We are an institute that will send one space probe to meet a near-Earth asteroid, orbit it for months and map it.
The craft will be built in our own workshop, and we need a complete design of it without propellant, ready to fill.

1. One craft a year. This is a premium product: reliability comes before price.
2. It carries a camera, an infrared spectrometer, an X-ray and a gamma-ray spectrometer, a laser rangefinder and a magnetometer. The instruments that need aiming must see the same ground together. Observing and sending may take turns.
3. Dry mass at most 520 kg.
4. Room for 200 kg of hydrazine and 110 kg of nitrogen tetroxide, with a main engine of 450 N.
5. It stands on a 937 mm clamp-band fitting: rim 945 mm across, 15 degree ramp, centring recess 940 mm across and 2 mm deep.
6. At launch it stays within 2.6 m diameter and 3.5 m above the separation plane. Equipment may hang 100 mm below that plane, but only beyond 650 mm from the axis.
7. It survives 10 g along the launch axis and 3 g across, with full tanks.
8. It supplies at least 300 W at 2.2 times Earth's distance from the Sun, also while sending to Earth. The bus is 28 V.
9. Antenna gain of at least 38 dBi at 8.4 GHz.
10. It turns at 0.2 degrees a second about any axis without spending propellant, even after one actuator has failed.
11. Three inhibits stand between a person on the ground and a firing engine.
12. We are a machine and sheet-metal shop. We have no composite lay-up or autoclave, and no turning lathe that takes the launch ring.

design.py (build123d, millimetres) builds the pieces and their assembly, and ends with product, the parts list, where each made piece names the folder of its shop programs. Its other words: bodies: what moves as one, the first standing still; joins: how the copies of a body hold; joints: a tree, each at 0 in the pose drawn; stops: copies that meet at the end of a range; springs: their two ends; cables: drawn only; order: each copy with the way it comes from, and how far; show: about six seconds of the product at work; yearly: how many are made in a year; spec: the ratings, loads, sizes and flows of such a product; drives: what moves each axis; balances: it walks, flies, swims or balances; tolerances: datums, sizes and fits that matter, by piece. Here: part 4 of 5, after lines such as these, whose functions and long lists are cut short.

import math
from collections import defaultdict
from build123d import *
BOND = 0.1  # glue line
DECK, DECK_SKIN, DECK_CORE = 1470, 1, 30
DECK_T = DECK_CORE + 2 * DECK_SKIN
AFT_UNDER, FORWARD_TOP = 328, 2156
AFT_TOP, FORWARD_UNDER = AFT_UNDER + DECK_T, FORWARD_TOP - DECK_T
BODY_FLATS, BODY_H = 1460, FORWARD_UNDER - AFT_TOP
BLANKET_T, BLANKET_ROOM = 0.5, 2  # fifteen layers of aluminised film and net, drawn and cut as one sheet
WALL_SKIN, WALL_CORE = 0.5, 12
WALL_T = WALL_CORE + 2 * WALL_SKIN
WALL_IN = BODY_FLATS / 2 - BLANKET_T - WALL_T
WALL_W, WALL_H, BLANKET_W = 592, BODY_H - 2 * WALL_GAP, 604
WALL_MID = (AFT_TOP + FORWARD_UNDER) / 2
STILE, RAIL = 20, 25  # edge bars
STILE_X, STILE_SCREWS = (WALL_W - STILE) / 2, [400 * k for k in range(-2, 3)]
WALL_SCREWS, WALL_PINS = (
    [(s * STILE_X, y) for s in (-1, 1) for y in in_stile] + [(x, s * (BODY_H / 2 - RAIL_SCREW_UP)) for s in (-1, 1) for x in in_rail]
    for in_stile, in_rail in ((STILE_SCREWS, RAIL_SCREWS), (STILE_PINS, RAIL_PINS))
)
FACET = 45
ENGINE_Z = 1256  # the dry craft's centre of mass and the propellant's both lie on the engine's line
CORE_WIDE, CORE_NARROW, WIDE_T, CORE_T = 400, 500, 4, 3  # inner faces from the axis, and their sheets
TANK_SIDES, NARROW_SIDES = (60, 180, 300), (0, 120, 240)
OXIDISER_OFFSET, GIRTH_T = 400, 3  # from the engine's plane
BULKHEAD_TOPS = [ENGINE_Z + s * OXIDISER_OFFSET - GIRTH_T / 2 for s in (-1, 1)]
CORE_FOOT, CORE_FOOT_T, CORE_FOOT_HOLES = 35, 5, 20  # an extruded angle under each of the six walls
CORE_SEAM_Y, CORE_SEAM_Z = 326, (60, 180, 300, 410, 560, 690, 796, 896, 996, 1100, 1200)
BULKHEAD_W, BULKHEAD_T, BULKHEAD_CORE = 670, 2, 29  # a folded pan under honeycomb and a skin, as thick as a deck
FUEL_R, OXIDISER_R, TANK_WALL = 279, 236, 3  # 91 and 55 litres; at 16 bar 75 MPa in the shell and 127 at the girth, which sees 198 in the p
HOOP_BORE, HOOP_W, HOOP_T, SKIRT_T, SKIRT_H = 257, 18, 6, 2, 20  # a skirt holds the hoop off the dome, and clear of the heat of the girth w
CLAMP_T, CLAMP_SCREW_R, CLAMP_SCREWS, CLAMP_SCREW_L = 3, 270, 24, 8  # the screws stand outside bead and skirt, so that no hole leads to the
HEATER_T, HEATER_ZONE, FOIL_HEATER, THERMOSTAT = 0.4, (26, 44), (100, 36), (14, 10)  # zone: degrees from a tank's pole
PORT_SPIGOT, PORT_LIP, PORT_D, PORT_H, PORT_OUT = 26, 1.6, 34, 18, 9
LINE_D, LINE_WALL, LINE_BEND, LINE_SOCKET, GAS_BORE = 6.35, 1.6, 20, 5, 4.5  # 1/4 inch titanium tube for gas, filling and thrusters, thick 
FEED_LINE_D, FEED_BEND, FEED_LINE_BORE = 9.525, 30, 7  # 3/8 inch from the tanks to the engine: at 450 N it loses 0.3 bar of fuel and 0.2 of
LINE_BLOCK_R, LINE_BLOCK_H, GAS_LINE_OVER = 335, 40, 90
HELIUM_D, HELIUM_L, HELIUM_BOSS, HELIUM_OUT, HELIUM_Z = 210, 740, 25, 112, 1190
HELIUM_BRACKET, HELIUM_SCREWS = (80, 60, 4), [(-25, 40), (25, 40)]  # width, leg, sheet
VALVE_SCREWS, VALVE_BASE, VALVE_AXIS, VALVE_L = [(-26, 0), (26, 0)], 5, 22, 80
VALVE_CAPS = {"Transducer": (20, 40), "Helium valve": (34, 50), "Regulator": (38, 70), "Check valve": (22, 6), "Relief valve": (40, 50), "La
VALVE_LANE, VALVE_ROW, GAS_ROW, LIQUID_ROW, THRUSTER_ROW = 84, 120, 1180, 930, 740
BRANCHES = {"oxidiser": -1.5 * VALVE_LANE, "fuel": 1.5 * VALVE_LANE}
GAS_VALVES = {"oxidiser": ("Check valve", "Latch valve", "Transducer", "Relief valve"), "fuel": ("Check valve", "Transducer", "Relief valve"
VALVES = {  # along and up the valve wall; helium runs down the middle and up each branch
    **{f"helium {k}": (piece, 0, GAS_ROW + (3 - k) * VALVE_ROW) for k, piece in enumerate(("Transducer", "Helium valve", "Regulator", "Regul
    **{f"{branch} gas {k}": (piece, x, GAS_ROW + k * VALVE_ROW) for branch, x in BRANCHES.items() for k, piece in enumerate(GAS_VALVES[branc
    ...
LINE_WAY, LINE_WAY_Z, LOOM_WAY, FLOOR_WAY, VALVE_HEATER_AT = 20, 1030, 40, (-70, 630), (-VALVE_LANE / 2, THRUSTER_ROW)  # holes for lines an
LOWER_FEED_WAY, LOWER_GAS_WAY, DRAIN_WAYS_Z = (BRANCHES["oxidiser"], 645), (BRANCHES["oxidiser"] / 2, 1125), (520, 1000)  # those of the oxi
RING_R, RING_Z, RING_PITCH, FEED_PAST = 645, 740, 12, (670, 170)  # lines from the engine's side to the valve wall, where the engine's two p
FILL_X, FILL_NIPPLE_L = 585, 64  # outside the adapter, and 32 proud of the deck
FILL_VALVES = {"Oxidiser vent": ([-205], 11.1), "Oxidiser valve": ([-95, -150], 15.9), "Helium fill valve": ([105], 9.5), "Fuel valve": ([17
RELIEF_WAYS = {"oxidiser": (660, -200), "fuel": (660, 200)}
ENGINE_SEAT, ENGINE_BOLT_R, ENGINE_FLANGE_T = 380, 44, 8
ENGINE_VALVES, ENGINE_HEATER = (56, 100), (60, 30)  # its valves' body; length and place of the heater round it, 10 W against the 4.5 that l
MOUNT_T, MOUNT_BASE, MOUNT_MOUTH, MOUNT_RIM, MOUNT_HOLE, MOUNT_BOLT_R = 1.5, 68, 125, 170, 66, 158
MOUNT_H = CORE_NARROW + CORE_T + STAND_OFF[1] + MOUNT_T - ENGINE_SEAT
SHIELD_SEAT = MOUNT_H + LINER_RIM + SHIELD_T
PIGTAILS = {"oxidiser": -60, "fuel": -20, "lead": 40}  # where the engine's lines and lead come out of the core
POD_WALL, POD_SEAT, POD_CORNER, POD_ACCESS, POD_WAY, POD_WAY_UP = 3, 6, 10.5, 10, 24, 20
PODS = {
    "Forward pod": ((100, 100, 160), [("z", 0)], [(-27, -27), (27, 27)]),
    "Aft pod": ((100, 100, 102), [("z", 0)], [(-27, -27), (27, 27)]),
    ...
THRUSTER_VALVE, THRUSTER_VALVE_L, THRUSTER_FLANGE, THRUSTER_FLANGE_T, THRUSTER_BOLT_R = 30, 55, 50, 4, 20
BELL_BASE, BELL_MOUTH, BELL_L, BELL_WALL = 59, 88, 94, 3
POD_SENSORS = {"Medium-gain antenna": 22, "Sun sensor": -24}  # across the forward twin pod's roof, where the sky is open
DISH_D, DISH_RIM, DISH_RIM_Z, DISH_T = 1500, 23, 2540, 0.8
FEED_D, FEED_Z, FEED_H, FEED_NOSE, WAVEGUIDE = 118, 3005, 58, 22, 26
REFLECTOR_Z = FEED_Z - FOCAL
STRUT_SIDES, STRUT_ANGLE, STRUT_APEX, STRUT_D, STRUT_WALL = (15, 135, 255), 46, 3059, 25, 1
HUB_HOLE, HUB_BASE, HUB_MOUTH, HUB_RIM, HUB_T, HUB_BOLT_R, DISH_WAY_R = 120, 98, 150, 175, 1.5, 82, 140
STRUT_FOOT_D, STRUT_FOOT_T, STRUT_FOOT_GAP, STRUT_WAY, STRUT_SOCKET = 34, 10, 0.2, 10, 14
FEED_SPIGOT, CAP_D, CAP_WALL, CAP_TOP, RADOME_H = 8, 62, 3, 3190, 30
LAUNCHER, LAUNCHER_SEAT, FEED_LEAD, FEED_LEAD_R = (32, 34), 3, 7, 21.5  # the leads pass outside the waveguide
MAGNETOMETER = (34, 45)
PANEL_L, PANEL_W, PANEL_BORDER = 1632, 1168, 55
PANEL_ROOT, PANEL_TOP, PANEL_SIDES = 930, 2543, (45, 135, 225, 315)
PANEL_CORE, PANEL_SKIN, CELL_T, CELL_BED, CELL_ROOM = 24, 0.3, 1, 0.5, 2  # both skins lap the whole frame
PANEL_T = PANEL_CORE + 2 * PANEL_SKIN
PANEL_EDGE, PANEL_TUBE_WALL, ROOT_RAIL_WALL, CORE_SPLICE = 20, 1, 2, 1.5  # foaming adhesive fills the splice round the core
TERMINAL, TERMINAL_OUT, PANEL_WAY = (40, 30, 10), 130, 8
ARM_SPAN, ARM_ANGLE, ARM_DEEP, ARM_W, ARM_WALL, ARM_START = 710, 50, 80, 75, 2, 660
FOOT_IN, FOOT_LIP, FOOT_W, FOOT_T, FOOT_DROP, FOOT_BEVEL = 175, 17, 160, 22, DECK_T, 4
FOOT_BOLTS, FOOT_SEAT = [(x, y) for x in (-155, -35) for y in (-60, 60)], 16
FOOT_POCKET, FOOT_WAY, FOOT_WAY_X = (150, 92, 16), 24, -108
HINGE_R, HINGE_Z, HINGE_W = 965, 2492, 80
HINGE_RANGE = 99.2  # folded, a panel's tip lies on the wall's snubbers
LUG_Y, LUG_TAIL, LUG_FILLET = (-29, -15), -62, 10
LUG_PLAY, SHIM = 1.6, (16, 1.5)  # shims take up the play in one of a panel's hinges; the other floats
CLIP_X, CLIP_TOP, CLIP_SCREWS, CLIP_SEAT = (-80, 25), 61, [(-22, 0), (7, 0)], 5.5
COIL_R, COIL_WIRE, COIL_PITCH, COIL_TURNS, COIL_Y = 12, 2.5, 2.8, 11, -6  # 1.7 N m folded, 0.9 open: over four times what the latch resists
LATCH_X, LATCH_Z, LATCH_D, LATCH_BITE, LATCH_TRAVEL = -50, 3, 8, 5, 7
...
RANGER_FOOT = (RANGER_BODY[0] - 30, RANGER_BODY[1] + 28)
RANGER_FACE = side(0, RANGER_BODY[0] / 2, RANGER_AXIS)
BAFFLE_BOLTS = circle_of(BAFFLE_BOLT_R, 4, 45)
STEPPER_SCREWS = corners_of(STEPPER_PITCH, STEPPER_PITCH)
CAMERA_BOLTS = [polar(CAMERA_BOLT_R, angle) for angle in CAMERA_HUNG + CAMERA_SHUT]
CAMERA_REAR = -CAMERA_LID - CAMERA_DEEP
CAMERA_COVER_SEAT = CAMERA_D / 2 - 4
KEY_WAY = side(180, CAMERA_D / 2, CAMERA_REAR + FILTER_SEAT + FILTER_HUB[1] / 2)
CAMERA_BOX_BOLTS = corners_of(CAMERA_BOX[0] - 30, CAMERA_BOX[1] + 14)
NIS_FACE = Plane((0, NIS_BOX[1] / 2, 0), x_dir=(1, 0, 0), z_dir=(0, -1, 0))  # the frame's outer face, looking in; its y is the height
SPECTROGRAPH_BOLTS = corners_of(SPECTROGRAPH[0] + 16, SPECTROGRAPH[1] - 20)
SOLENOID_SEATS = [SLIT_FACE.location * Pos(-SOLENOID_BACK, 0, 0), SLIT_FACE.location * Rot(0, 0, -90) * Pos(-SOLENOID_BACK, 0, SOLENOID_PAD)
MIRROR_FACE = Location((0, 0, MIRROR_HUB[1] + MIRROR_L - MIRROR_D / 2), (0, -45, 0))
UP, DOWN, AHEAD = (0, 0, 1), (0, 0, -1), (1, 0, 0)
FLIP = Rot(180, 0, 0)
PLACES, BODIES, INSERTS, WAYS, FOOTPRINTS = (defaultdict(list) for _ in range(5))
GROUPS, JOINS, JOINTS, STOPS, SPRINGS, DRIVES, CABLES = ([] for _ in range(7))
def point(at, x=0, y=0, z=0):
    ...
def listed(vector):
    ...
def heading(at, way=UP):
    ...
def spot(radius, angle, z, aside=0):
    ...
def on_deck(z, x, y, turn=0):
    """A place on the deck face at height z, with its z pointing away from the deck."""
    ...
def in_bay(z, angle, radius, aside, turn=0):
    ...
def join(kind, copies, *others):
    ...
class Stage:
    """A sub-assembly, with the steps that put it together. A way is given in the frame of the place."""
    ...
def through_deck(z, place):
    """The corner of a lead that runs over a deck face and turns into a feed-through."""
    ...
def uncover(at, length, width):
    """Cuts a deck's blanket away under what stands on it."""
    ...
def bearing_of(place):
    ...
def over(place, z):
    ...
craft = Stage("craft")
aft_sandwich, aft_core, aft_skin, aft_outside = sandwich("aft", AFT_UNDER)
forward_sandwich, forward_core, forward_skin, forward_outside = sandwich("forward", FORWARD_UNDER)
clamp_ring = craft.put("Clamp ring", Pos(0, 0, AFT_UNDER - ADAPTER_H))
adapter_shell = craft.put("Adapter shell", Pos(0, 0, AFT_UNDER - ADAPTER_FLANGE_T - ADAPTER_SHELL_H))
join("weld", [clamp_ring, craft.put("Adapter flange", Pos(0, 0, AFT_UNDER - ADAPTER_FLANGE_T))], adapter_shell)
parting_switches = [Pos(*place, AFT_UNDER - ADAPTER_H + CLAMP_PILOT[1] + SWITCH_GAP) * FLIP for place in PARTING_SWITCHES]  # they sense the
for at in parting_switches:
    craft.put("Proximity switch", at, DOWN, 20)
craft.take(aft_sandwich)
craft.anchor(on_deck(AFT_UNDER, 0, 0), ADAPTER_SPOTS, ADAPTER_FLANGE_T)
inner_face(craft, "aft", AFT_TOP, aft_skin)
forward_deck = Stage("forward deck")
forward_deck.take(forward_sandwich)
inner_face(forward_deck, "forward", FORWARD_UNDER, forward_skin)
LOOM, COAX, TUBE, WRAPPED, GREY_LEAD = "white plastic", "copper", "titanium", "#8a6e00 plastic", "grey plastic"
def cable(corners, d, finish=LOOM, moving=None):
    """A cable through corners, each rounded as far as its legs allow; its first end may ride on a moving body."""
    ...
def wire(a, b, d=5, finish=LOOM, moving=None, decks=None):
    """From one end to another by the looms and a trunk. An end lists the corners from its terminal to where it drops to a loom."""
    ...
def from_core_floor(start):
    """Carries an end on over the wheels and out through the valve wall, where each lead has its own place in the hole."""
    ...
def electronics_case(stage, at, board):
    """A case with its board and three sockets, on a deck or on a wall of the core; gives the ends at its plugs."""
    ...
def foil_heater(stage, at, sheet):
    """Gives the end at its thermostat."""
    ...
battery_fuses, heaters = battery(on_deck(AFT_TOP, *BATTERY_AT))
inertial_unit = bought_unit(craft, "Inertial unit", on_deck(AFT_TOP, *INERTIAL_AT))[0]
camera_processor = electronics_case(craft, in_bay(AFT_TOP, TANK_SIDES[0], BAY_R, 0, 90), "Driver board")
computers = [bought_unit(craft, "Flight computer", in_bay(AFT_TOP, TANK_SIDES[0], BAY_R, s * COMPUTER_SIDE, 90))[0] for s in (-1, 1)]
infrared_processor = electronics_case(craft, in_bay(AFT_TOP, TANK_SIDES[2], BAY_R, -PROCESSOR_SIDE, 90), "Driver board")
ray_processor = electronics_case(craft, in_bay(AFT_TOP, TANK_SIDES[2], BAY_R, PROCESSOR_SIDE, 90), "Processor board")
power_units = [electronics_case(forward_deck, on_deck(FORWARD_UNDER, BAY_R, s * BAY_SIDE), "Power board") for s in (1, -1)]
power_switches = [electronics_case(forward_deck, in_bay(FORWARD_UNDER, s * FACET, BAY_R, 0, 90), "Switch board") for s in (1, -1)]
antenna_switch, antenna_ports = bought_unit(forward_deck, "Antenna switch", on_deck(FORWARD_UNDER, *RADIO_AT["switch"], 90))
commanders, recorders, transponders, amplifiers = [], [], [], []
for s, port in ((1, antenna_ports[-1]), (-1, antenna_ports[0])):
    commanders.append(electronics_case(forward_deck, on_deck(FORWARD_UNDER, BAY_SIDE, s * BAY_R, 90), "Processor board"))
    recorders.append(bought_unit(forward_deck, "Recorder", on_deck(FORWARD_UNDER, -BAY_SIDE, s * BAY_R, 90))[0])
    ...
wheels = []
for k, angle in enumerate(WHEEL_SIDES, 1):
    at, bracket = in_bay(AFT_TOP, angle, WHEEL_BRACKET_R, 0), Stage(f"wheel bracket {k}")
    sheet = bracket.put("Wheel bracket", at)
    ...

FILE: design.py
# ---------------------------------------------------------------- propulsion module


def tank(stage, kind, radius, at, warmed=0, port_turns=(0, 0)):
    """Welded about its girth ring, with the gas port in its first half and the outlet in its second; gives the end at its heater."""
    shell, halves, domes = Stage(f"{kind.lower()} tank {len(PLACES[f'{kind} girth']) + 1}"), (at, at * FLIP), []
    girth, middles = shell.put(f"{kind} girth", at * Pos(0, 0, -GIRTH_T / 2)), [half * Pos(0, 0, GIRTH_T / 2) for half in halves]
    if kind == "Fuel":  # the diaphragm is clamped and leak-tested before the domes go on
        skirt, hoop = shell.put("Hoop skirt", middles[1]), middles[1] * Pos(0, 0, SKIRT_H)
        join("weld", [girth, shell.put("Diaphragm hoop", hoop)], skirt)
        shell.put("Diaphragm", middles[1])
        shell.put("Diaphragm clamp", hoop * Pos(0, 0, HOOP_T), travel=radius)
        shell.put_all("Diaphragm screw", hoop * Pos(0, 0, HOOP_T + CLAMP_T), CLAMP_SPOTS, travel=2 * CLAMP_SCREW_L)
    for k, (half, middle, turn, fitting) in enumerate(zip(halves, middles, port_turns, ("Tank port", f"{kind} outlet"))):
        cup = Stage(f"{shell.name} half {k + 1}")
        domes.append(cup.put(f"{kind} dome", middle * Pos(0, 0, radius) * FLIP))
        port = cup.put(fitting, middle * Pos(0, 0, port_seat(radius)) * Rot(0, 0, turn))
        if fitting == "Oxidiser outlet":
            join("weld", [cup.put("Pickup tube", half, DOWN, radius + 20)], port)
        shell.take(cup, half, travel=radius + 20)
        join("weld", [girth, port], domes[-1])
    seat = middles[warmed] * Rot(0, 0, port_turns[warmed] + 180)
    join("glue", [shell.put(f"{kind} heater", seat, travel=110)], domes[warmed])
    stage.take(shell, at, travel=radius + 50)
    stage.screw("M5x16", at, girth_bolts(radius), GIRTH_T / 2)
    return [point(seat * thermostat_seat(radius), z=THERMOSTAT[1] + out) for out in (0, 20)]


def valve_seat(duty):
    return side(valve_side, CORE_NARROW + CORE_T).location * Pos(*VALVES[duty][1:])


def main_engine(wall, sheet):
    """Fitted to its bulkhead on the bench, where its lines are welded and tested as far as their ends outside the core."""
    join("glue", wall.put_all("Stand-off", engine_seat * Pos(0, 0, CORE_NARROW + CORE_T - ENGINE_SEAT), circle_of(MOUNT_BOLT_R, 8), travel=10), sheet)
    wall.put("Engine mount", engine_seat, travel=MOUNT_H + 10)
    wall.screw("M5x10", engine_seat, circle_of(MOUNT_BOLT_R, 4, 45), MOUNT_H)
    wall.put("Engine liner", engine_seat, travel=MOUNT_H + 10)
    engine = wall.put("Main engine", engine_seat, travel=MOUNT_H + 110)
    wall.screw("M6x10", engine_seat * FLIP, circle_of(ENGINE_BOLT_R, 4, 45), MOUNT_T)
    band_seat = engine_seat * Pos(0, 0, -sum(ENGINE_HEATER))
    join("glue", [wall.put("Engine heater", band_seat, DOWN, ENGINE_VALVES[1])], engine)
    thermostat = ENGINE_VALVES[0] / 2 + BOND + HEATER_T / 2 + THERMOSTAT[1]
    way_out = [Vector(x, PIGTAILS["lead"] + 5, LINE_WAY_Z) for x in (CORE_NARROW - 80, RING_R - 6)]
    heaters.append([*[point(band_seat, thermostat + out, down, ENGINE_HEATER[0] / 2) for out, down in ((0, 0), (20, 0), (20, -120))], *way_out])


module, valve_side, engine_seat, bulkheads = Stage("propulsion module"), NARROW_SIDES[2], side(0, ENGINE_SEAT, ENGINE_Z).location, []
for k, z in enumerate(BULKHEAD_TOPS):
    bulkhead = Stage(f"bulkhead {k + 1}")
    sheet = bulkhead.put("Tank bulkhead", Pos(0, 0, z - PAN_DOWN))
    for angle in TANK_SIDES:
        bulkhead.clinch(5, side(angle + 180, BULKHEAD_T - CORE_WIDE, z - PAN_DOWN).location, BULKHEAD_NUTS, sheet)
    core = bulkhead.put("Bulkhead core", Pos(0, 0, z - DECK_SKIN))
    join("glue", [sheet, bulkhead.put("Bulkhead skin", Pos(0, 0, z)), *bulkhead.put_all("Deck insert", Pos(0, 0, z - DECK_T), BULKHEAD_INSERTS)], core)
    lead = tank(bulkhead, "Oxidiser", OXIDISER_R, Pos(0, 0, z + GIRTH_T / 2), 1 - k, (valve_side - 90, 270 - valve_side))  # both have their gas port on top
    heaters.append(lead if k else from_core_floor(lead))
    bulkheads.append(bulkhead)
gas_ports = []
for angle in TANK_SIDES:
    wall, face = Stage(f"tank wall {angle}"), side(angle, CORE_OUT).location
    sheet = wall.put("Tank wall", Rot(0, 0, angle) * Pos(0, 0, AFT_TOP))
    wall.clinch(5, side(angle + 180, -CORE_WIDE, AFT_TOP).location, SEAM_NUTS + foot_holes("Wide foot")[1], sheet)
    gas_ports.append(f"Tank port-{len(PLACES['Tank port']) + 1}")
    lead = tank(wall, "Fuel", FUEL_R, face * Pos(0, ENGINE_Z, GIRTH_T / 2))
    heaters.append([*lead, over(lead[-1], ENGINE_Z - FUEL_R - 40)])
    wall.put_all("Lock nut M5", face * Pos(0, ENGINE_Z, -WIDE_T) * FLIP, girth_bolts(FUEL_R), travel=20)
    module.take(wall, face, travel=350)
    while bulkheads:
        module.take(bulkheads.pop(), face, DOWN, 350)
    module.screw("M5x10", face, BULKHEAD_BOLTS)
# The tanks' lines are welded and tested while the core's narrow sides are open
for (name, nuts), angle in zip(WALL_NUTS.items(), (*NARROW_SIDES[1:], NARROW_SIDES[0])):
    wall, at = Stage(f"narrow wall {angle}"), Rot(0, 0, angle) * Pos(0, 0, AFT_TOP)
    sheet = wall.put(name, at)
    wall.clinch(5, side(angle + 180, -CORE_NARROW).location, [(-x, z) for x, z in nuts] + [(x, AFT_TOP + up) for x, up in foot_holes("Narrow foot")[1]], sheet)
    if name == "Valve wall":
        heaters.append(foil_heater(wall, side(angle, CORE_NARROW + CORE_T).location * Pos(*VALVE_HEATER_AT) * Rot(0, 0, 90), sheet))
    if name == "Engine bulkhead":
        main_engine(wall, sheet)
    module.take(wall, at, AHEAD, 260)
    for s in (-1, 1):
        module.screw("M5x10", side(angle + 60 * s, CORE_OUT + CORE_T, AFT_TOP).location, [(-s * CORE_SEAM_Y, z) for z in CORE_SEAM_Z])
feet = [("Wide foot", angle, CORE_OUT) for angle in TANK_SIDES] + [("Narrow foot", angle, CORE_NARROW + CORE_T) for angle in NARROW_SIDES]
for name, angle, reach in feet:
    module.put(name, in_bay(AFT_TOP, angle, reach, 0, -90), (0, 1, 0))
    module.screw("M5x12", side(angle, reach, AFT_TOP).location, foot_holes(name)[1], CORE_FOOT_T)
line_blocks = [Pos(0, 0, BULKHEAD_TOPS[1]) * at for at in LINE_BLOCKS]
for angle, at, port in zip(TANK_SIDES, line_blocks, gas_ports):
    block = module.put("Line block", at)
    module.screw("M5x16", at, VALVE_SCREWS, VALVE_BASE)
    join("weld", [module.put("Gas line", Rot(0, 0, angle), travel=30)], block, port)

helium_seats = [Rot(0, 0, NARROW_SIDES[1]) * Pos(CORE_NARROW + CORE_T, 0, z) for z in HELIUM_SEATS]
for at, piece, screws in zip(helium_seats, ("Helium cradle", "Helium bracket"), (CRADLE_SCREWS, HELIUM_SCREWS)):
    module.put(piece, at)
    module.screw("M5x10", at * side(0, HELIUM_BRACKET[2]).location, screws)
    if not PLACES["Helium bottle"]:
        module.put("Helium bottle", at * Pos(HELIUM_OUT, 0, HELIUM_L / 2))
for duty, (piece, _, _) in VALVES.items():
    module.put(piece, valve_seat(duty))
    module.screw("M5x12", valve_seat(duty), VALVE_SCREWS, VALVE_BASE)

craft.take(module, travel=300)
for name, angle, reach in feet:
    craft.anchor(in_bay(AFT_TOP, angle, reach, 0, -90), foot_holes(name)[0], CORE_FOOT_T)
    craft.by_way(Rot(0, 0, angle), (0, 0, POST_H + 30), (DECK / 2, 0, 0))  # between the tanks and the boxes
for name, y in [(name, y) for name, (row, _) in FILL_VALVES.items() for y in row]:
    through_deck(AFT_TOP, (FILL_X, y))
    craft.put(name, on_deck(AFT_TOP, FILL_X, y), travel=FILL_NIPPLE_L + 10)
    craft.anchor(on_deck(AFT_TOP, FILL_X, y), VALVE_SCREWS, VALVE_BASE)
attitude_units = [electronics_case(craft, side(0, CORE_NARROW + CORE_T, z).location, "Attitude board") for z in ATTITUDE_Z]

# ---------------------------------------------------------------- four walls and the forward deck


def hold_down(panel, angle, at, liner, skin):
    """Snubbers over a wall's stiles, and the separation nut between them; gives the end of the nut's lead."""
    join("glue", panel.step([panel.place("Snubber", at * Pos(*place, WALL_T) * Rot(0, 0, 90)) for place in SNUBBERS], at, travel=15), skin)
    seat = Rot(0, 0, angle) * HOLD_SEAT * Pos(0, 0, -(SNUBBER_T + WALL_T) / math.cos(math.radians(HOLD_LEAN)) - RELEASE_BLOCK[2])
    join("glue", [panel.put("Release block", seat, DOWN, 20)], liner)
    panel.put("Release nut", seat, DOWN, RELEASE_NOSE[1] + 10)
    panel.screw("M4x12", seat * FLIP, RELEASE_SCREWS, RELEASE_FLANGE[2])
    tail = [point(seat, z=-RELEASE_BODY[1] - out) for out in (0, 20)]
    return [*tail, over(tail[1], tail[1].Z + 40), spot(WALL_IN - 20, angle, tail[1].Z + 100)]


def wall_panel(angle):
    at, kind = side(angle, WALL_IN, WALL_MID).location, "Wall" if angle else "Engine wall"
    panel, bed = Stage(f"wall {angle}"), at * Pos(0, 0, WALL_SKIN)
    liner, core = panel.put(f"{kind} liner", at), panel.put(f"{kind} core", bed)
    bars = [panel.put("Wall stile", bed * Rot(0, 0, turn) * Pos(STILE_X, 0) * Rot(0, 0, 90)) for turn in (180, 0)]
    bars += [panel.put("Wall rail", bed * Rot(0, 0, turn) * Pos(0, (WALL_H - RAIL) / 2)) for turn in (180, 0)]
    skin = panel.put(f"{kind} skin", bed * Pos(0, 0, WALL_CORE))
    join("glue", [core, *bars], liner, skin)
    if angle in PANEL_SIDES:
        release_leads.append(hold_down(panel, angle, at, liner, skin))
    craft.take(panel, at, travel=90)
    return at, skin, bars


def wall_blanket(piece, at, skin):
    join("glue", [craft.put(piece, at * Pos(0, 0, WALL_T))], skin)  # taped at its edges, and peeled off to reach the wall's screws


release_leads = []
walls = [wall_panel(angle) for angle in PANEL_SIDES]  # with their longerons they carry the forward deck
for angle, (at, _, _) in zip(PANEL_SIDES, walls):
    for s in (-1, 1):
        craft.put("Longeron", side(angle + s * FACET / 2, WALL_IN / math.cos(math.radians(FACET / 2)), WALL_MID).location, DOWN, 20)
    craft.wall_screws(at, [place for place in WALL_SCREWS if place[1] <= STILE_SCREWS[-1]])
craft.take(forward_deck, travel=260)
for at, skin, bars in walls:
    craft.wall_screws(at, [place for place in WALL_SCREWS if place[1] > STILE_SCREWS[-1]])
    craft.wall_dowels(at, bars)
    wall_blanket("Panel wall blanket", at, skin)

# ---------------------------------------------------------------- thrusters and small sensors


def thruster_pod(name, at, bells, way):
    """Gives, for each thruster, the ends of its fuel line and of its lead."""
    (length, width, height), _, bolts = PODS[name]
    block, ends = craft.put(name, at), []
    craft.anchor(at, bolts, POD_SEAT, travel=height + 20)
    uncover(at, length, width)
    for k, seat in list(enumerate(pod_seats(name)))[::-1]:
        face = seat.location * Pos(0, 0, 2 * (k < bells))
        if k < bells:
            craft.put("Thruster bell", at * seat.location)
        craft.put("Large thruster" if "twin" in name else "Small thruster" if bells else "Short thruster", at * face, travel=THRUSTER_VALVE_L + BELL_L + 10)
        craft.screw("M3x10", at * face, THRUSTER_BOLTS, THRUSTER_FLANGE_T)
        valve, behind = point(face, z=-THRUSTER_VALVE_L), point(face, z=-THRUSTER_VALVE_L - 28)
        inside = [valve, *([] if seat.z_dir.Z > 0.5 else [behind]), Vector(behind.X, 0, POD_WAY_UP), Vector(-length / 2 - 35, 0, POD_WAY_UP)]
        hole = through_deck(round(at.position.Z), way)
        ends.append([[point(at, *corner) + shift for corner in inside] + [hole + shift] for shift in (Vector(), Vector(heading(at, (0, 5.5, 0))))])
    join("glue", [craft.put(f"{name} patch", at * side(180, length / 2, height / 2).location, (0, 1, 0), height + 10)], block)  # taped
    return ends


def sensor(name, at, way):
    """Gives the end of its lead, which leaves by the side toward a feed-through."""
    length, width, height = SENSORS[name]
    craft.put(name, at)
    craft.anchor(at, sensor_bolts(name), UNIT_FOOT)
    uncover(at, length, width)
    return [point(at, 0, -width / 2 - out, height / 2) for out in (0, 25)] + [through_deck(round(at.position.Z), way)]


def roof_sensor(name, at):
    """On the forward twin pod; gives the end of its lead, which runs down inside the pod from a hole for the pod's screws."""
    (length, _, height), _, bolts = PODS["Forward twin pod"]
    y = POD_SENSORS[name]
    craft.put(name, at * Pos(0, y, height))
    craft.screw("M5x10", at * Pos(0, y, height), sensor_bolts(name), UNIT_FOOT)
    hole, aside = min(bolts, key=lambda bolt: abs(bolt[1] - y)), math.copysign(5, y)
    way_out = [point(at, x, aside, POD_WAY_UP + 5) for x in (15 - length / 2, -length / 2 - 35)]
    return [point(at, *hole, height), point(at, *hole, POD_WAY_UP + 5), *way_out, through_deck(FORWARD_TOP, polar(CORNER_WAY_R, 0)) + Vector(0, aside, 0)]


thrusters = []
for name, x, y, turn in FORWARD_PODS:
    thrusters += thruster_pod(name, on_deck(FORWARD_TOP, x, y, turn), 2, polar(CORNER_WAY_R, turn))
for name, x, y, turn, bells, way in AFT_PODS:
    thrusters += thruster_pod(name, on_deck(AFT_UNDER, x, y, turn), bells, way)

fan_beam_lead, sun_lead = (roof_sensor(name, PLACES["Forward twin pod"][0]) for name in POD_SENSORS)
sun_leads = [sun_lead] + [sensor("Side Sun sensor", in_bay(AFT_UNDER, angle, SIDE_SENSOR_R, aside, 90), spot(SIDE_WAY[0], angle, 0, aside + SIDE_WAY[1])) for angle, aside in SIDE_SENSORS.items()]
monitor_leads = [sensor("Solar monitor", in_bay(FORWARD_TOP, MONITOR_SIDE, CORNER_SENSOR[0], s * CORNER_SENSOR[1], 45 * s - 90), polar(CORNER_WAY_R, MONITOR_SIDE)) for s in (1, -1)]
umbilical, arming_plug, battery_plug = (sensor(name, on_deck(AFT_UNDER, x, y, turn + 90), way) for name, (x, y, turn, way) in AFT_FITTINGS.items())
floor_way = spot(FLOOR_DECK_WAY_R, valve_side, 0, FLOOR_WAY[0])
aft_antenna_lead = from_core_floor(sensor("Aft antenna", on_deck(AFT_UNDER, *AFT_ANTENNA_AT), floor_way))
parting_leads = [from_core_floor([point(at, z=-SWITCH_L), over(at.position, AFT_UNDER - 40), over(floor_way, AFT_UNDER - 40)]) for at in parting_switches]

# ---------------------------------------------------------------- instruments

DETECTORS = {  # its box, its body, and the housing and cover round it
    "Gamma detector": (GAMMA_BOX, 150, GAMMA_AT, "Gamma housing", "Gamma lid"),
    "Star camera": (STAR_BOX, (150, 170), STAR_AT, "Star housing", "Star lid"),
    "Detector supply": (SUPPLY_BOX, (100, 110), SUPPLY_AT, None, "Supply cover"),
    "X-ray detector": (XRAY_BOX, (100, 140), XRAY_AT, None, "X-ray cover"),
}
detectors = {}
for name, (box, body, place, tub, lid) in DETECTORS.items():
    at, floor = on_deck(AFT_UNDER, *place), HOUSING_T if tub else 0
    if tub:
        craft.put(tub, at)
    craft.put(name, at * Pos(0, 0, floor), travel=box[2] + 10)
    craft.anchor(at, detector_bolts(box), floor + DETECTOR_FOOT)
    uncover(at, *box[:2])
    craft.put(lid, at * Pos(0, 0, box[2] + floor) * FLIP, DOWN, box[2] + 10)
    if lid == "Star lid":
        craft.by_way(at, (0, 0, 2 * LID_LIP), (2 * box[0], 0, 0))  # it overhangs the clamp ring
    craft.screw("M4x10", at, COVER_SCREWS, box[2] + floor)
    x, y = detector_way(box)
    wall = body[0] / 2 - 10 if isinstance(body, tuple) else math.sqrt((body / 2) ** 2 - y * y)
    detectors[name] = [point(at, wall, y, 50), point(at, x, y, 50), through_deck(AFT_UNDER, point(at, x, y))]

at = on_deck(AFT_UNDER, *RANGER_AT)
craft.put("Rangefinder", at)
craft.anchor(at, RANGER_BOLTS, UNIT_FOOT)
uncover(at, RANGER_BODY[0], RANGER_FOOT[1])
craft.put("Rangefinder baffle", at * RANGER_FACE.location, travel=20)
craft.screw("M4x10", at * RANGER_FACE.location, BAFFLE_BOLTS, 4)
rangefinder = [Vector(x, RANGER_AT[1], AFT_UNDER - LEAD_UP) for x in (RANGER_AT[0] + RANGER_BODY[0] / 2, RANGER_WAY[0])] + [through_deck(AFT_UNDER, RANGER_WAY)]


def stepper_drive(stage, name, at, wall, piece, seat, turn, limits=None):
    """A stepper on a wall, with what it turns held by a set screw on the shaft's flat."""
    motor, shaft = stage.unit("Stepper body", "Stepper shaft", at, name, DOWN, turn=turn)
    stage.screw("M2.5x6" if wall > 2 else "M2.5x5", at, STEPPER_SCREWS, wall)
    hub = at * Pos(0, 0, seat)
    driven = stage.put(piece, hub, travel=45, body=name)
    stage.put("Set screw M3x5", hub * side(turn, STEPPER_SHAFT[0] / 2 - 0.5 + 5, (FILTER_HUB if wall > 2 else MIRROR_HUB)[1] / 2).location, travel=65, body=name)
    JOINTS.append({"name": name, "type": "hinge", "on": "frame", "moves": name, "at": listed(hub.position), "axis": heading(at), **({"range": list(limits)} if limits else {})})
    DRIVES.append({"joint": name, "by": [motor, shaft], "rated": 0.03, "peak": 0.06, "speed": 90, "brake": False})
    return driven

def camera():
    """Gives the end of the lead from its electronics."""
    head, at = Stage("camera head"), Plane((CAMERA_X, CAMERA_Y, CAMERA_Z), x_dir=UP, z_dir=(-1, 0, 0)).location
    rear = at * Pos(0, 0, CAMERA_REAR)
    disc = rear * Pos(-FILTER_OFFSET, 0, FILTER_SEAT + FILTER_HUB[1])
    body = head.put("Camera body", at)
    join("glue", [head.put("Image sensor", rear, DOWN)], body)
    switch = rear * Pos(*INDEX_SPOT, FILTER_SEAT + FILTER_HUB[1] - SWITCH_GAP)
    head.put("Proximity switch", switch, DOWN)
    head.put("Switch nut", rear * Pos(*INDEX_SPOT, CAMERA_BACK))
    wheel = stepper_drive(head, "filter wheel", rear * Pos(-FILTER_OFFSET, 0), CAMERA_BACK, "Filter wheel", FILTER_SEAT, 180)
    head.put("Set screw M4x6", at * KEY_WAY.offset(-0.5).location, travel=12)
    join("glue", head.step([head.place("Filter", disc * Pos(*place, FILTER_WHEEL_T - 2), "filter wheel") for place in circle_of(FILTER_OFFSET, FILTERS)], at, travel=30), wheel)
    lid = head.put("Camera lid", at)
    head.screw("M4x12", at, CAMERA_BOLTS[len(CAMERA_HUNG) :])
    join("glue", [head.put("Camera lens", at), head.put("Camera hood", at * Pos(0, 0, NECK_L - 8))], lid)
    head.put("Camera cover", rear * Pos(0, 0, CAMERA_LAP), DOWN)
    for angle in CAMERA_COVER_SCREWS:
        head.screw("M3x8", rear * side(angle, CAMERA_COVER_SEAT).location, [(0, CAMERA_LAP / 2)])

    bracket = on_deck(AFT_UNDER, CAMERA_X - CAMERA_BRACKET_T + CAMERA_BRACKET[0] / 2, CAMERA_BRACKET_Y, 180)
    craft.put("Camera bracket", side(0, CAMERA_X - CAMERA_BRACKET_T, AFT_UNDER - CAMERA_BRACKET[2] / 2).location * Pos(CAMERA_BRACKET_Y, 0), (0, -1, 0))
    craft.anchor(bracket, CAMERA_BRACKET_BOLTS, CAMERA_BRACKET_T)
    craft.take(head, bracket, travel=100)
    craft.screw("M4x16", at, CAMERA_BOLTS[: len(CAMERA_HUNG)], CAMERA_BRACKET_T)
    box = on_deck(AFT_UNDER, CAMERA_BOX_X, CAMERA_Y, 180)
    craft.put("Camera electronics", box, travel=210)
    craft.anchor(box, CAMERA_BOX_BOLTS, UNIT_FOOT)
    uncover(bracket, *CAMERA_BRACKET[:2])
    uncover(box, CAMERA_BOX[0], CAMERA_BOX[1] + 28)

    gap, out = (CAMERA_REAR + CAMERA_LAP - CAMERA_COVER_L + z for z in (6, -22))
    inside = [[point(rear, z=-CCD[1])], [point(rear, -FILTER_OFFSET + STEPPER / 2, 0, -STEPPER_L + 1), point(at, -3.5, 0, gap)], [point(switch, z=-SWITCH_L), point(at, *INDEX_SPOT, gap), point(at, 0, 3.5, gap)]]
    for lead, (x, y) in zip(inside, ((1.5, -1.5), (-3.5, 0), (0, 3.5))):
        cable([*lead, point(at, x, y, out), point(box, CAMERA_BOX[0] / 2 + 14, y, 150 + 4 * x), point(box, CAMERA_BOX[0] / 2, y, 150 + 4 * x)], 2, "black plastic")
    x, y = CAMERA_DECK_WAY
    return [Vector(x, CAMERA_Y - CAMERA_BOX[1] / 2, AFT_UNDER - 40), Vector(x, y, AFT_UNDER - 40), through_deck(AFT_UNDER, CAMERA_DECK_WAY)]


def spectrometer():
    """Gives the ends of the leads from its spectrograph, mirror motor and index switch, and of those from its solenoids."""
    at, optics, scanner = on_deck(AFT_UNDER, *NIS_AT), Stage("spectrograph"), Stage("scanner")
    bench, outside = at * Pos(SPECTROGRAPH_X, SPECTROGRAPH_Y, NIS_T), at * NIS_FACE.location * FLIP
    axis = outside * Pos(NIS_AXIS[0], -NIS_AXIS[1])
    drop = through_deck(AFT_UNDER, point(at, *NIS_WAY))
    leads = [[point(at, NIS_WAY[0], SPECTROGRAPH_Y + SPECTROGRAPH[1] / 2, 50), point(at, *NIS_WAY, 50), drop]]
    optics.put("Spectrograph", bench)
    coils = []
    for name, seat in zip(("slit", "shutter"), SOLENOID_SEATS):
        coil, plunger = optics.unit("Solenoid body", "Solenoid plunger", bench * seat, name, travel=20)
        optics.screw("M3x8", bench * seat, SOLENOID_SCREWS, 2)
        tang = bench * seat * Pos(BLADE_SCREW, 0, TANG_TOP)
        optics.put(f"{name.title()} blade", tang, travel=20, body=name)
        optics.put("Screw M2.5x4", tang * Pos(0, 0, BLADE[2]), travel=20, body=name)
        JOINTS.append({"name": name, "type": "slide", "on": "frame", "moves": name, "at": listed(point(bench * seat, z=SOLENOID[2] / 2)), "axis": heading(tang, AHEAD), "range": [0, BLADE_TRAVEL]})
        STOPS.extend({"joint": name, "at": end, "between": [plunger, coil]} for end in (0, BLADE_TRAVEL))
        DRIVES.append({"joint": name, "by": [coil, plunger], "rated": 0.8, "peak": 0.8, "speed": 100, "brake": False})
        coils.append([point(bench * seat, 0, 0, SOLENOID[2]), point(bench * seat, 0, 0, SOLENOID[2] + 15), point(at, *NIS_WAY, 60), drop])

    frame = craft.put("Spectrometer frame", at)
    craft.anchor(at, NIS_BOLTS[1::2], NIS_T)
    uncover(at * Pos(0, -NIS_COVER_BACK / 2), NIS_BOX[0], NIS_BOX[1] + NIS_COVER_BACK)
    join("glue", [craft.put("Telescope lens", axis * FLIP, DOWN, 15)], frame)
    posts = [(x, -z) for x, z in NIS_POSTS]
    craft.put_all("Hood post", outside, posts[:1], travel=20)
    craft.screw("M4x10", at * NIS_FACE.location, NIS_POSTS[:1], NIS_T)
    craft.take(optics, at, travel=250)
    craft.anchor(bench * Pos(0, 0, -NIS_T), SPECTROGRAPH_BOLTS, NIS_T + UNIT_FOOT)
    craft.put("Spectrometer cover", at * side(90, -NIS_BOX[1] / 2 - NIS_COVER_BACK, (NIS_BOX[2] + 1) / 2).location, (0, 1, 0), 250)
    for angle in (0, 180):
        craft.screw("M3x6", at * side(angle, NIS_BOX[0] / 2).location, [(y, NIS_COVER_SCREW_UP) for y in NIS_COVER_SCREWS])
    craft.put_all("Hood post", outside, posts[1:], travel=20)
    craft.screw("M4x10", at * NIS_FACE.location, NIS_POSTS[1:], NIS_T)

    motor = axis * Pos(0, 0, MOTOR_STAND[1]) * FLIP
    scanner.put("Motor stand", axis)
    switch = axis * side(180, -MIRROR_D / 2 - SWITCH_GAP, MIRROR_INDEX_Z).location
    scanner.put("Proximity switch", switch, DOWN, 40)
    for angle, reach in ((180, -MOTOR_STAND_X), (0, MOTOR_STAND_X + MOTOR_STAND[2])):
        scanner.put("Switch nut", axis * side(angle, reach, MIRROR_INDEX_Z).location, travel=25)
    carrier = stepper_drive(scanner, "scan mirror", motor, MOTOR_STAND[2], "Scan mirror", MOTOR_STAND[2] + MIRROR_GAP, 90, MIRROR_RANGE)
    join("glue", [scanner.put("Mirror flat", PLACES["Scan mirror"][0] * MIRROR_FACE, travel=8, body="scan mirror")], carrier)
    craft.take(scanner, axis, travel=100)
    craft.screw("M3x6", axis, MOTOR_STAND_SCREWS, MOTOR_STAND[2])
    join("glue", [craft.put("Calibration target", axis * Rot(0, 0, 180 - MIRROR_RANGE[1]) * Pos(TARGET_OUT, 0), travel=10)], frame)
    craft.put("Mirror hood", outside * Pos(NIS_HOOD_X, -NIS_HOOD_Z, NIS_HOOD[2]) * FLIP, DOWN, 100)
    craft.screw("M4x10", outside, posts, NIS_HOOD[2])
    x, z = NIS_WALL_WAY
    lead_out = NIS_BOX[1] / 2 + MOTOR_STAND[1] + 20
    inward = [point(at, x, 60, z), point(at, *NIS_WAY, 60), drop]
    leads.append([point(at, NIS_AXIS[0], lead_out, NIS_AXIS[1] - STEPPER / 2), point(at, NIS_AXIS[0], lead_out, z), point(at, x, lead_out, z), *inward])
    leads.append([*[point(switch, z=-SWITCH_L - out) for out in (0, 14)], point(at, x, NIS_BOX[1] / 2 + MIRROR_INDEX_Z, z), *inward])
    return leads, coils


camera_lead = camera()
spectrometer_leads, solenoid_leads = spectrometer()

# ---------------------------------------------------------------- arms, dish and solar panels

hinges = {}
for angle in PANEL_SIDES:
    for s in (-1, 1):
        arm, line = Stage(f"arm {len(hinges) + 1}"), Rot(0, 0, angle) * Pos(0, s * ARM_SPAN / 2)
        foot, at = line * Pos(DECK / 2, 0, FORWARD_TOP), line * Pos(HINGE_R, 0, HINGE_Z)
        slant = line * Plane(Vector(ARM_START, 0, FORWARD_TOP + FOOT_T) + ARM_SLOPE * ARM_L / 2, x_dir=ARM_SLOPE, z_dir=(0, -1, 0)).location
        welded = [arm.put("Arm foot", foot)]
        tube = arm.put("Arm tube", slant, AHEAD)
        welded.append(arm.put("Hinge fork", at))
        join("weld", welded, tube)  # in a jig; the balls in a panel's two lugs take up what is out of line
        inside = [point(foot, FOOT_WAY_X + 3, 0, FOOT_T + 6), through_deck(FORWARD_TOP, spot(ARM_DECK_WAY[0], angle, 0, s * ARM_DECK_WAY[1])) - Vector(0, 0, LEAD_UP + 4)]
        mouth = slant * ARM_WAY_SEAT.location
        arm.put("Grommet", mouth, travel=15)
        bush = arm.put("Latch bush", at * Pos(LATCH_X, LATCH_STEP, LATCH_Z) * Rot(-90, 0, 0), travel=HINGE_W / 2 + LATCH_BUSH[1])
        join("press", [bush], welded[1])
        craft.take(arm, foot)
        craft.anchor(foot, FOOT_BOLTS, FOOT_SEAT, "M5x30")
        uncover(foot * Pos((FOOT_LIP - FOOT_IN) / 2, 0), FOOT_IN + FOOT_LIP, FOOT_W)
        hinges[angle, s] = at, (welded[1], bush), [point(mouth, z=25), point(mouth, z=-35), *inside]

floor = Pos(0, 0, FORWARD_TOP + DISH_T)
dish_back, dish_hub = craft.put("Dish back", floor, travel=400), craft.put("Dish hub", floor * Pos(0, 0, HUB_T), travel=400)
craft.anchor(on_deck(FORWARD_TOP, 0, 0), HUB_BOLTS, DISH_T + HUB_T)
reflector = craft.put("Reflector", Pos(0, 0, REFLECTOR_Z), travel=300)
join("glue", [dish_back, dish_hub], reflector)
tripod, horn_top = Stage("tripod"), FEED_Z + FEED_H
horn = tripod.put("Feed horn", Pos(0, 0, FEED_Z))
for angle in STRUT_SIDES:
    seat = Rot(0, 0, angle) * STRUT_SEAT.offset(STRUT_FOOT_GAP).location
    strut = tripod.put("Strut", seat * Pos(0, 0, STRUT_FOOT_T), DOWN)
    join("glue", [strut], horn)
    join("glue", [tripod.put("Strut foot", seat, DOWN)], strut, reflector)
launcher = tripod.put("Launcher", Pos(0, 0, LAUNCHER_Z))
join("glue", [horn, tripod.put("Magnetometer", Pos(0, 0, LAUNCHER_Z + LAUNCHER[1]))], launcher)
cap = tripod.put("Magnetometer cap", Pos(0, 0, horn_top), travel=100)
join("glue", [horn, tripod.put("Forward antenna", Pos(0, 0, CAP_TOP - RADOME_H))], cap)
craft.take(tripod, travel=150)


def down_a_strut(k, radius, z):
    """A lead from the feed, through the horn's wall, a strut, the dish and the deck."""
    angle = STRUT_SIDES[k]
    strut, bend = Rot(0, 0, angle) * STRUT_SEAT.location, [spot(radius, angle, z), *[spot(FEED_LEAD_R, angle, up) for up in (z, FEED_LEAD_Z)]]
    return [*bend, point(strut, z=FEED_REACH + 10), point(strut, z=-22), spot(450, angle, FORWARD_TOP + 130), through_deck(FORWARD_TOP, DISH_WAYS[k]) + Vector(0, 0, 40)]


forward_antenna_lead = down_a_strut(0, FEED_LEAD_R, CAP_TOP - RADOME_H - FEED_SPIGOT)
magnetometer_lead = down_a_strut(1, MAGNETOMETER[0] / 2, LAUNCHER_Z + LAUNCHER[1] + 10)
feed_lead = down_a_strut(2, LAUNCHER[0] / 2, LAUNCHER_Z + LAUNCHER[1] - 15)


def solar_panel(name, angle):
    """Gives the ends of its power cable and of its hinge switch's lead."""
    panel, at = Stage(f"{name} unit", name), Rot(0, 0, angle) * Pos(PANEL_ROOT + PANEL_L / 2, 0, PANEL_TOP - PANEL_T / 2)
    back, bed = panel.put("Panel skin", at * Pos(0, 0, -PANEL_T / 2)), at * Pos(0, 0, PANEL_T / 2)
    frame = [panel.put("Panel spar", at * Rot(turn, 0, 0) * Pos(-PANEL_EDGE / 4, (PANEL_W - PANEL_EDGE) / 2), (0, 1, 0)) for turn in (0, 180)]
    for piece, turn, width in (("Panel root rail", 90, PANEL_BORDER), ("Panel tip rail", -90, PANEL_EDGE)):
        frame.append(panel.put(piece, at * Rot(0, 0, turn) * Pos(0, (PANEL_L - width) / 2)))
    frame.append(panel.put("Panel core", at * Pos(0, 0, -PANEL_CORE / 2)))
    layers = [panel.put(piece, bed * Pos(0, 0, z)) for piece, z in (("Panel skin", -PANEL_SKIN), ("Cell bed", 0), ("Solar cells", CELL_BED))]
    join("glue", frame, back, layers[0])  # the skins end flush with the frame, and the panel's edges are brushed round once the glue has cured
    JOINS.extend([a, b, "glue"] for a, b in zip(layers, layers[1:]))
    join("glue", [panel.put("Bolt catcher", bed * Pos(*CATCHER_AT), travel=PANEL_T + HOLD_BOLT_OUT + 5)], frame[3])
    terminal = at * Pos(*FIELD_WAY[0][0], -PANEL_T / 2)
    join("glue", [panel.put("Panel terminal", terminal, DOWN)], back)
    CABLES.append({"d": 5, "finish": GREY_LEAD, "through": [[name, listed(point(terminal, z=z)), list(UP)] for z in (0, PANEL_T + CELL_BED)]})

    clips, latches = [], {}
    for s in (-1, 1):
        hinge = hinges[angle, s][0]
        clip, coil = Stage(f"clip {len(PLACES['Hinge clip']) + 1}", name), Stage(f"coil {len(PLACES['Hinge spring']) + 1}")
        clips.append(clip.put("Hinge clip", hinge))
        race, _ = clip.unit("Hinge race", "Hinge ball", hinge * FROM_PLUG.offset((sum(LUG_Y) - HINGE_W) / 2).location, "frame", DOWN, 25)
        join("press", [race], clips[-1])
        panel.take(clip, hinge, (-1, 0, 0), 80)
        panel.screw("M5x40", hinge, CLIP_SCREWS, CLIP_TOP - CLIP_SEAT)
        join("glue", [clips[-1]], back, layers[0])
        wound = hinge * FROM_PLUG.offset(COIL_Y - HINGE_W / 2).location
        coil.put("Spring arbor", wound * Pos(0, 0, LUG_Y[1] + LUG_PLAY + 0.1 - COIL_Y))
        spring = coil.put("Hinge spring", wound)
        craft.take(coil, hinge)
        SPRINGS.append({"copy": spring, "from": ["frame", listed(point(wound, *COIL_TIPS[0]))], "to": [name, listed(point(wound, *COIL_TIPS[1]))]})
    craft.take(panel, at)
    craft.put_all("Shim", hinges[angle, 1][0] * FROM_PLUG.offset(-HINGE_W / 2).location, [(0, 0, y + s * (LUG_PLAY - SHIM[1]) / 2 - SHIM[1] * (s < 0)) for s, y in zip((-1, 1), LUG_Y)], (-1, 0, 0), 30)

    for s, letter in zip((-1, 1), "ab"):
        hinge, (fork, bush), _ = hinges[angle, s]
        cheek, latch = hinge * FROM_PLUG.location, f"latch {name[-1]}{letter}"
        craft.put("Hinge pin", cheek, travel=HINGE_W + 10)
        craft.put("E-clip", cheek * Pos(0, 0, -PIN_GROOVE - 1.05) * Rot(0, 0, 90), (-1, 0, 0), 15)
        plug, shoulder = (cheek * Pos(-LATCH_X, LATCH_Z, z) for z in (0, LATCH_STEP - HINGE_W / 2))
        pin = craft.put("Latch pin", shoulder, travel=70, body=latch)
        spring = craft.put("Latch spring", shoulder * Pos(0, 0, LATCH_COLLAR), travel=45)
        stop = craft.put("Set screw M12x10", plug, travel=15)
        JOINTS.append({"name": latch, "type": "slide", "on": "frame", "moves": latch, "at": listed(shoulder.position), "axis": heading(shoulder), "range": [0, LATCH_TRAVEL]})
        STOPS.extend([{"joint": latch, "at": 0, "between": [pin, bush]}, {"joint": latch, "at": LATCH_TRAVEL, "between": [pin, stop]}])
        SPRINGS.append({"copy": spring, "from": ["frame", listed(point(plug, z=-LATCH_PLUG[1]))], "to": [latch, listed(point(shoulder, z=LATCH_COLLAR))]})
        latches[latch] = LATCH_TRAVEL
    outside = hinge * ACROSS.location * Pos(*SWITCH_SPOT)  # on the shimmed hinge the switch is run in to the lug, backed off a turn and locked
    switch = outside * FLIP * Pos(0, 0, HINGE_W / 2 + LUG_Y[0] - SWITCH_GAP)
    craft.put("Proximity switch", switch, DOWN, 20)
    craft.put("Switch nut", outside, travel=SWITCH_L)

    axis, snubber = Rot(0, 0, angle) * Pos(HINGE_R, 0, HINGE_Z), f"Snubber-{len(SNUBBERS) * PANEL_SIDES.index(angle) + 1}"
    # Both latches hold the open panel
    JOINTS.append({"name": name, "type": "hinge", "on": "frame", "moves": name, "at": listed(axis.position), "axis": heading(axis, (0, 1, 0)), "range": [0, HINGE_RANGE], "after": latches, "holds_by": [pin, clips[1]]})
    STOPS.extend([{"joint": name, "at": 0, "between": [clips[1], fork]}, {"joint": name, "at": HINGE_RANGE, "between": [back, snubber]}])
    power = [point(terminal, z=-TERMINAL[2]), point(terminal, z=-TERMINAL[2] - 45), point(hinges[angle, -1][0], -35, 0, -125), *hinges[angle, -1][2]]
    return power, [point(switch, z=-SWITCH_L), point(switch, z=-SWITCH_L - 15), point(hinge, SWITCH_SPOT[0], -HINGE_W, -150), *hinges[angle, 1][2]]


PANELS = [f"panel {k}" for k in range(1, 5)]
panel_leads, hinge_leads = zip(*[solar_panel(name, angle) for name, angle in zip(PANELS, PANEL_SIDES)])

# ---------------------------------------------------------------- closing up

# Leads are threaded before their crimped contacts go into the plugs, and lines are welded in place, through the four open sides
for angle in range(0, 360, 2 * FACET):
    at, skin, bars = wall_panel(angle)
    craft.wall_screws(at, WALL_SCREWS)
    craft.wall_dowels(at, bars)
    for z, inside in ((AFT_TOP, aft_skin), (FORWARD_UNDER, forward_skin)):
        join("glue", [craft.put("Corner blanket", in_bay(z, angle, BODY_FLATS / 2, 0), travel=20)], inside)
    wall_blanket("Blanket" if angle else "Engine blanket", at, skin)
shield, shield_seat = Stage("heat shield"), engine_seat * Pos(0, 0, SHIELD_SEAT)
collar = shield.put("Heat shield", shield_seat)
join("glue", [shield.put("Shield wrap", shield_seat, DOWN, 240)], collar)
craft.take(shield, shield_seat, travel=360)
craft.screw("M5x12", shield_seat, circle_of(MOUNT_BOLT_R, 4))

relief_ways = {branch: through_deck(AFT_TOP, place) for branch, place in RELIEF_WAYS.items()}
for stage, deck, core, under in ((aft_sandwich, "aft", aft_core, AFT_UNDER), (forward_sandwich, "forward", forward_core, FORWARD_UNDER)):
    join("glue", stage.put_all("Deck insert", Pos(0, 0, under), INSERTS[deck]) + stage.put_all("Feed-through", Pos(0, 0, under), WAYS[deck]), core)
join("glue", forward_sandwich.put_all("Hoist insert", Pos(0, 0, FORWARD_UNDER), HOISTS), forward_core)
join("glue", [forward_sandwich.put("Forward blanket", Pos(0, 0, FORWARD_TOP))], forward_outside)
join("glue", [aft_sandwich.put(piece, Pos(0, 0, AFT_UNDER - BLANKET_T), DOWN) for piece in ("Aft blanket", "Adapter blanket")], aft_outside)

# ---------------------------------------------------------------- harness


def at_valves(radius, z, aside=0):
    return spot(radius, valve_side, z, aside)


def valve_lead(duty):
    top = 2 * VALVE_AXIS + VALVE_CAPS[VALVES[duty][0]][1]
    return [point(valve_seat(duty), *place) for place in ((0, 0, top), (0, 0, top + 14), (VALVE_LANE / 2, 0, top + 14))]


# The branches of a loom are drawn as cables of their own, which meet at its plug
# A branch that serves both sides is drawn to the first side's plug, and one cable carries all of these on to the second's
for k, (name, lead) in enumerate(zip(PANELS, panel_leads)):
    wire(lead, power_units[k // 2][0], 6, GREY_LEAD, name)
for k, unit in enumerate(power_units):
    wire(umbilical, unit[0], 4, WRAPPED)
    wire(battery_fuses[k], battery_plug, 4, WRAPPED)  # the plus pole reaches a power board only through the battery plug
    wire(battery_plug, unit[1], 4, WRAPPED)
    wire(battery_fuses[-1 - k], unit[1], 6)
    for switch in power_switches:
        wire(unit[2], switch[0], 8)
for k, (switch, commander, attitude) in enumerate(zip(power_switches, commanders, attitude_units)):
    for load in (commander[0], transponders[k], amplifiers[k], recorders[k], attitude[0]):
        wire(switch[1], load)
    for load in (attitude[0], computers[k]):
        wire(switch[2], load)
    for wheel in wheels[k::2]:
        wire(switch[2], from_core_floor(wheel), 4)
    for terminal in (recorders[k], transponders[k], switch[0]):
        wire(commander[1], terminal)
    for terminal in (attitude[0], camera_processor[0], infrared_processor[0], ray_processor[0], rangefinder):
        wire(commander[2], terminal, 4)
    wire(attitude[1], computers[k])
    for lead, plug in zip(parting_leads[k::2], (switch[0], attitude[0])):
        wire(lead, plug, 3)
    wire(arming_plug, switch[0], 4, WRAPPED)
(switch, commander, attitude), star_camera = (units[0] for units in (power_switches, commanders, attitude_units)), detectors["Star camera"]
for port in (1, 2):
    wire(switch[port], power_switches[1][port], 8)
    wire(commander[port], commanders[1][port])
for first, second in zip(*attitude_units):
    cable([*first, *second[::-1]], 7)
wire(switch[1], antenna_switch)
for load in (inertial_unit, star_camera, rangefinder, camera_processor[0], infrared_processor[0], ray_processor[0]):
    wire(switch[2], load)
for lead in heaters:
    wire(lead, switch[2], 3)
for lead in release_leads:
    wire(lead, switch[1], 3, decks=("forward", "forward"))
for terminal in (inertial_unit, star_camera, *map(from_core_floor, wheels)):
    wire(attitude[1], terminal, 4)
for lead in sun_leads:
    wire(lead, attitude[1], 3, WRAPPED)
wire(arming_plug, attitude[0], 4, WRAPPED)
for duty, (piece, _, _) in VALVES.items():
    if piece == "Transducer":
        wire(valve_lead(duty), commander[2], 3)
    if piece in ("Latch valve", "Helium valve"):
        wire(valve_lead(duty), attitude[1], 3, decks=("aft", "aft"))
for lead in hinge_leads:
    wire(lead, commander[1], 3)
wire(camera_processor[1], camera_lead, 6, "black plastic")
wire(camera_lead, recorders[1], 4, "black plastic")
for lead in [*spectrometer_leads, magnetometer_lead]:
    wire(lead, infrared_processor[1], 3)
for lead in solenoid_leads:
    wire(lead, infrared_processor[2], 3)
for name in ("Gamma detector", "X-ray detector", "Detector supply"):
    wire(detectors[name], ray_processor[1], 4)
for lead in monitor_leads:
    wire(lead, ray_processor[2], 3, WRAPPED)
for lead, port in zip((feed_lead, fan_beam_lead, forward_antenna_lead, aft_antenna_lead), antenna_ports[1:]):
    wire(lead, [port], 4, WRAPPED)

# ---------------------------------------------------------------- gas and propellant lines

# They are titanium, like the ports and the valves' stubs. They are drawn as runs of tube without their tees and clips
VALVE_R, GAS_LEVEL, CROSSINGS = CORE_NARROW + CORE_T + VALVE_AXIS, GAS_LINE_TOP + 50, []


def pipe(*corners, d=LINE_D):
    cable(corners, d, TUBE)


def stub(duty, end, past=0):
    """The upper (1) or lower (-1) end of a valve's passage, or a place on the line past it."""
    return point(valve_seat(duty), 0, end * (VALVE_L / 2 + past), VALVE_AXIS)


def ring_between(start, end):
    return [spot(RING_R, angle, end.Z) for angle in range(15, int(bearing_of(end)) + 8, -15) if angle < bearing_of(start) - 8]


def round_core(start, tee, aside):
    """From the engine's side round the core, at a level of its own, and up the valve wall to a tee."""
    z, radius = RING_Z + RING_PITCH * len(CROSSINGS), RING_R - RING_PITCH * CROSSINGS.count(aside)
    CROSSINGS.append(aside)
    riser = at_valves(radius, z, aside)
    pipe(*start, over(start[-1], z), *ring_between(start[-1], riser), riser, over(riser, tee.Z), tee)

def from_fill_valve(name):
    top = Vector(FILL_X, FILL_VALVES[name][0][0], AFT_TOP + LINE_BLOCK_H)
    return [top, over(top, top.Z + 45), spot(RING_R, bearing_of(top), top.Z + 45)]


def from_engine(duty, aside):
    way = [Vector(x, PIGTAILS[duty], LINE_WAY_Z) for x in (CORE_NARROW - 80, RING_R)]
    return [*[point(engine_seat, aside, down, -ENGINE_VALVES[1] - back) for down, back in ((0, 0), (0, 40), (-120, 40))], *way]


def through_valve_wall(duty):
    aside = VALVES[duty][1]
    return [at_valves(CORE_NARROW - 70, LINE_WAY_Z, aside), over(stub(duty, 1), LINE_WAY_Z), stub(duty, 1)]


bottle = point(helium_seats[1], HELIUM_OUT, 0, 15)
pipe(bottle, over(bottle, GAS_LEVEL), spot(560, 180, GAS_LEVEL), over(stub("helium 0", 1), GAS_LEVEL), stub("helium 0", 1))
for k in range(3):
    pipe(stub(f"helium {k}", -1), stub(f"helium {k + 1}", 1))
for branch in BRANCHES:
    pipe(stub("helium 3", -1), stub("helium 3", -1, 45), stub(f"{branch} gas 0", -1, 45), stub(f"{branch} gas 0", -1))
    for k in range(len(GAS_VALVES[branch]) - 1):
        pipe(stub(f"{branch} gas {k}", 1), stub(f"{branch} gas {k + 1}", -1))
for angle, at in zip(TANK_SIDES, line_blocks):
    turn, z, outlet = 1 if angle < valve_side else -1, GAS_LEVEL + 15, stub("fuel gas 2", 1)
    inlet = [point(at, turn * out, 0, VALVE_AXIS) for out in (70, 12)]
    pipe(outlet, over(outlet, z), *[spot(LINE_BLOCK_R + 30, between, z) for between in range(valve_side, angle + 40 * turn, -45 * turn)], over(inlet[0], z), *inlet)

# Each oxidiser tank takes its gas at the top and has a latch valve and a fill valve of its own, so that it is loaded and drained by itself
(lower_outlet, lower_port), (upper_outlet, upper_port) = ([ENGINE_Z + k * OXIDISER_OFFSET + s * (OXIDISER_POLE + PORT_OUT) for s in (-1, 1)] for k in (-1, 1))
outlet, tee = stub("oxidiser gas 3", 1), stub("oxidiser gas 3", 1, 40)
pipe(outlet, over(outlet, GAS_LEVEL + 30), at_valves(250, GAS_LEVEL + 30), at_valves(120, upper_port), at_valves(PORT_D / 2, upper_port))
aside, z = LOWER_GAS_WAY
pipe(tee, *[at_valves(radius, up, aside) for radius, up in ((VALVE_R + 30, tee.Z), (VALVE_R + 30, z), (CORE_NARROW - 70, z))], at_valves(150, lower_port), at_valves(PORT_D / 2, lower_port))
way = through_valve_wall("upper oxidiser")
pipe(at_valves(PORT_D / 2, upper_outlet), at_valves(250, upper_outlet), over(way[0], upper_outlet), *way, d=FEED_LINE_D)
(aside, z), inlet = LOWER_FEED_WAY, stub("lower oxidiser", -1)
pipe(at_valves(PORT_D / 2, lower_outlet), at_valves(200, lower_outlet), at_valves(CORE_NARROW - 90, z, aside), over(inlet, z), inlet, d=FEED_LINE_D)
pipe(stub("lower oxidiser", 1), stub("upper oxidiser", -1), d=FEED_LINE_D)
for z, (y, way_z) in zip((lower_outlet, upper_outlet), DRAIN_WAYS):  # they fall all the way
    inside, outside, top = CORE_NARROW - 70, CORE_NARROW + 35, AFT_TOP + LINE_BLOCK_H
    pipe((PORT_D / 2, 0, z), (200, 0, z - 2), (inside, y, z - 10), (inside, y, way_z + 2), (outside, y, way_z - 2), (outside, y, top + 60), (FILL_X, y, top + 40), (FILL_X, y, top))

for k, angle in enumerate((180, 60, 300)):  # each fuel tank has a latch valve of its own, by which the craft is trimmed
    outlet, z = spot(2 * CORE_OUT + GIRTH_T - FUEL_POLE - PORT_OUT, angle, ENGINE_Z - PORT_D / 2), ENGINE_Z - 80
    pipe(outlet, over(outlet, z), *[at_valves(radius, z, 14 * k) for radius in (150, 300)], *through_valve_wall(f"fuel {k}"), d=FEED_LINE_D)
for k in (0, 2):
    pipe(stub(f"fuel {k}", -1), stub(f"fuel {k}", -1, 45), stub("fuel 1", -1, 45), d=FEED_LINE_D)
pipe(stub("fuel 1", -1), stub("thrusters", 1), d=FEED_LINE_D)
for branch, duty, across, past in (("oxidiser", "upper oxidiser", -14, 25), ("fuel", "fuel 1", 0, 45)):
    start, tee = from_engine(branch, across), stub(duty, -1, past)
    outside = [at_valves(FEED_PAST[0], tee.Z, aside) for aside in (FEED_PAST[1], VALVES[duty][1] + 30)]
    pipe(*start, over(start[-1], tee.Z), *ring_between(start[-1], outside[0]), *outside, tee, d=FEED_LINE_D)
for branch, aside in BRANCHES.items():
    vent = [relief_ways[branch] - Vector(0, 0, LEAD_UP + DECK_T + 30), relief_ways[branch] + Vector(0, 0, 60)]  # overboard, under the deck
    transducer, relief = (f"{branch} gas {GAS_VALVES[branch].index(piece)}" for piece in ("Transducer", "Relief valve"))
    round_core(vent, point(valve_seat(relief), z=2 * VALVE_AXIS + VALVE_CAPS["Relief valve"][1]), aside)
    round_core(from_fill_valve(f"{branch.title()} vent"), stub(transducer, -1, 20), aside)
round_core(from_fill_valve("Fuel valve"), stub("fuel 2", -1, 15), BRANCHES["fuel"])
round_core(from_fill_valve("Helium fill valve"), stub("helium 0", 1, 30), 0)
wire(from_engine("lead", 14)[:-1] + [Vector(RING_R - 12, PIGTAILS["lead"], LINE_WAY_Z)], attitude[2], 4)
for line, lead in thrusters:  # these lines are wrapped in heater tape and foil
    wire(line, [stub("thrusters", -1)], LINE_D, WRAPPED)
    wire(lead, attitude[2], 3, WRAPPED)


# ---------------------------------------------------------------- the pieces' materials and sources

PLATE, SHEET, EXTRUSION, TITANIUM, STAINLESS = "aluminium 6061-T6", "aluminium 5052-H32", "aluminium 6063-T6", "titanium grade 2", "stainless steel 303"
GOLD, GREY, LIGHT, DARK, SAND, BARE = "#8a6e00 paint", "#808080 paint", "#c4c4c4 paint", "#242424 paint", "#a8a490 paint", "aluminium"
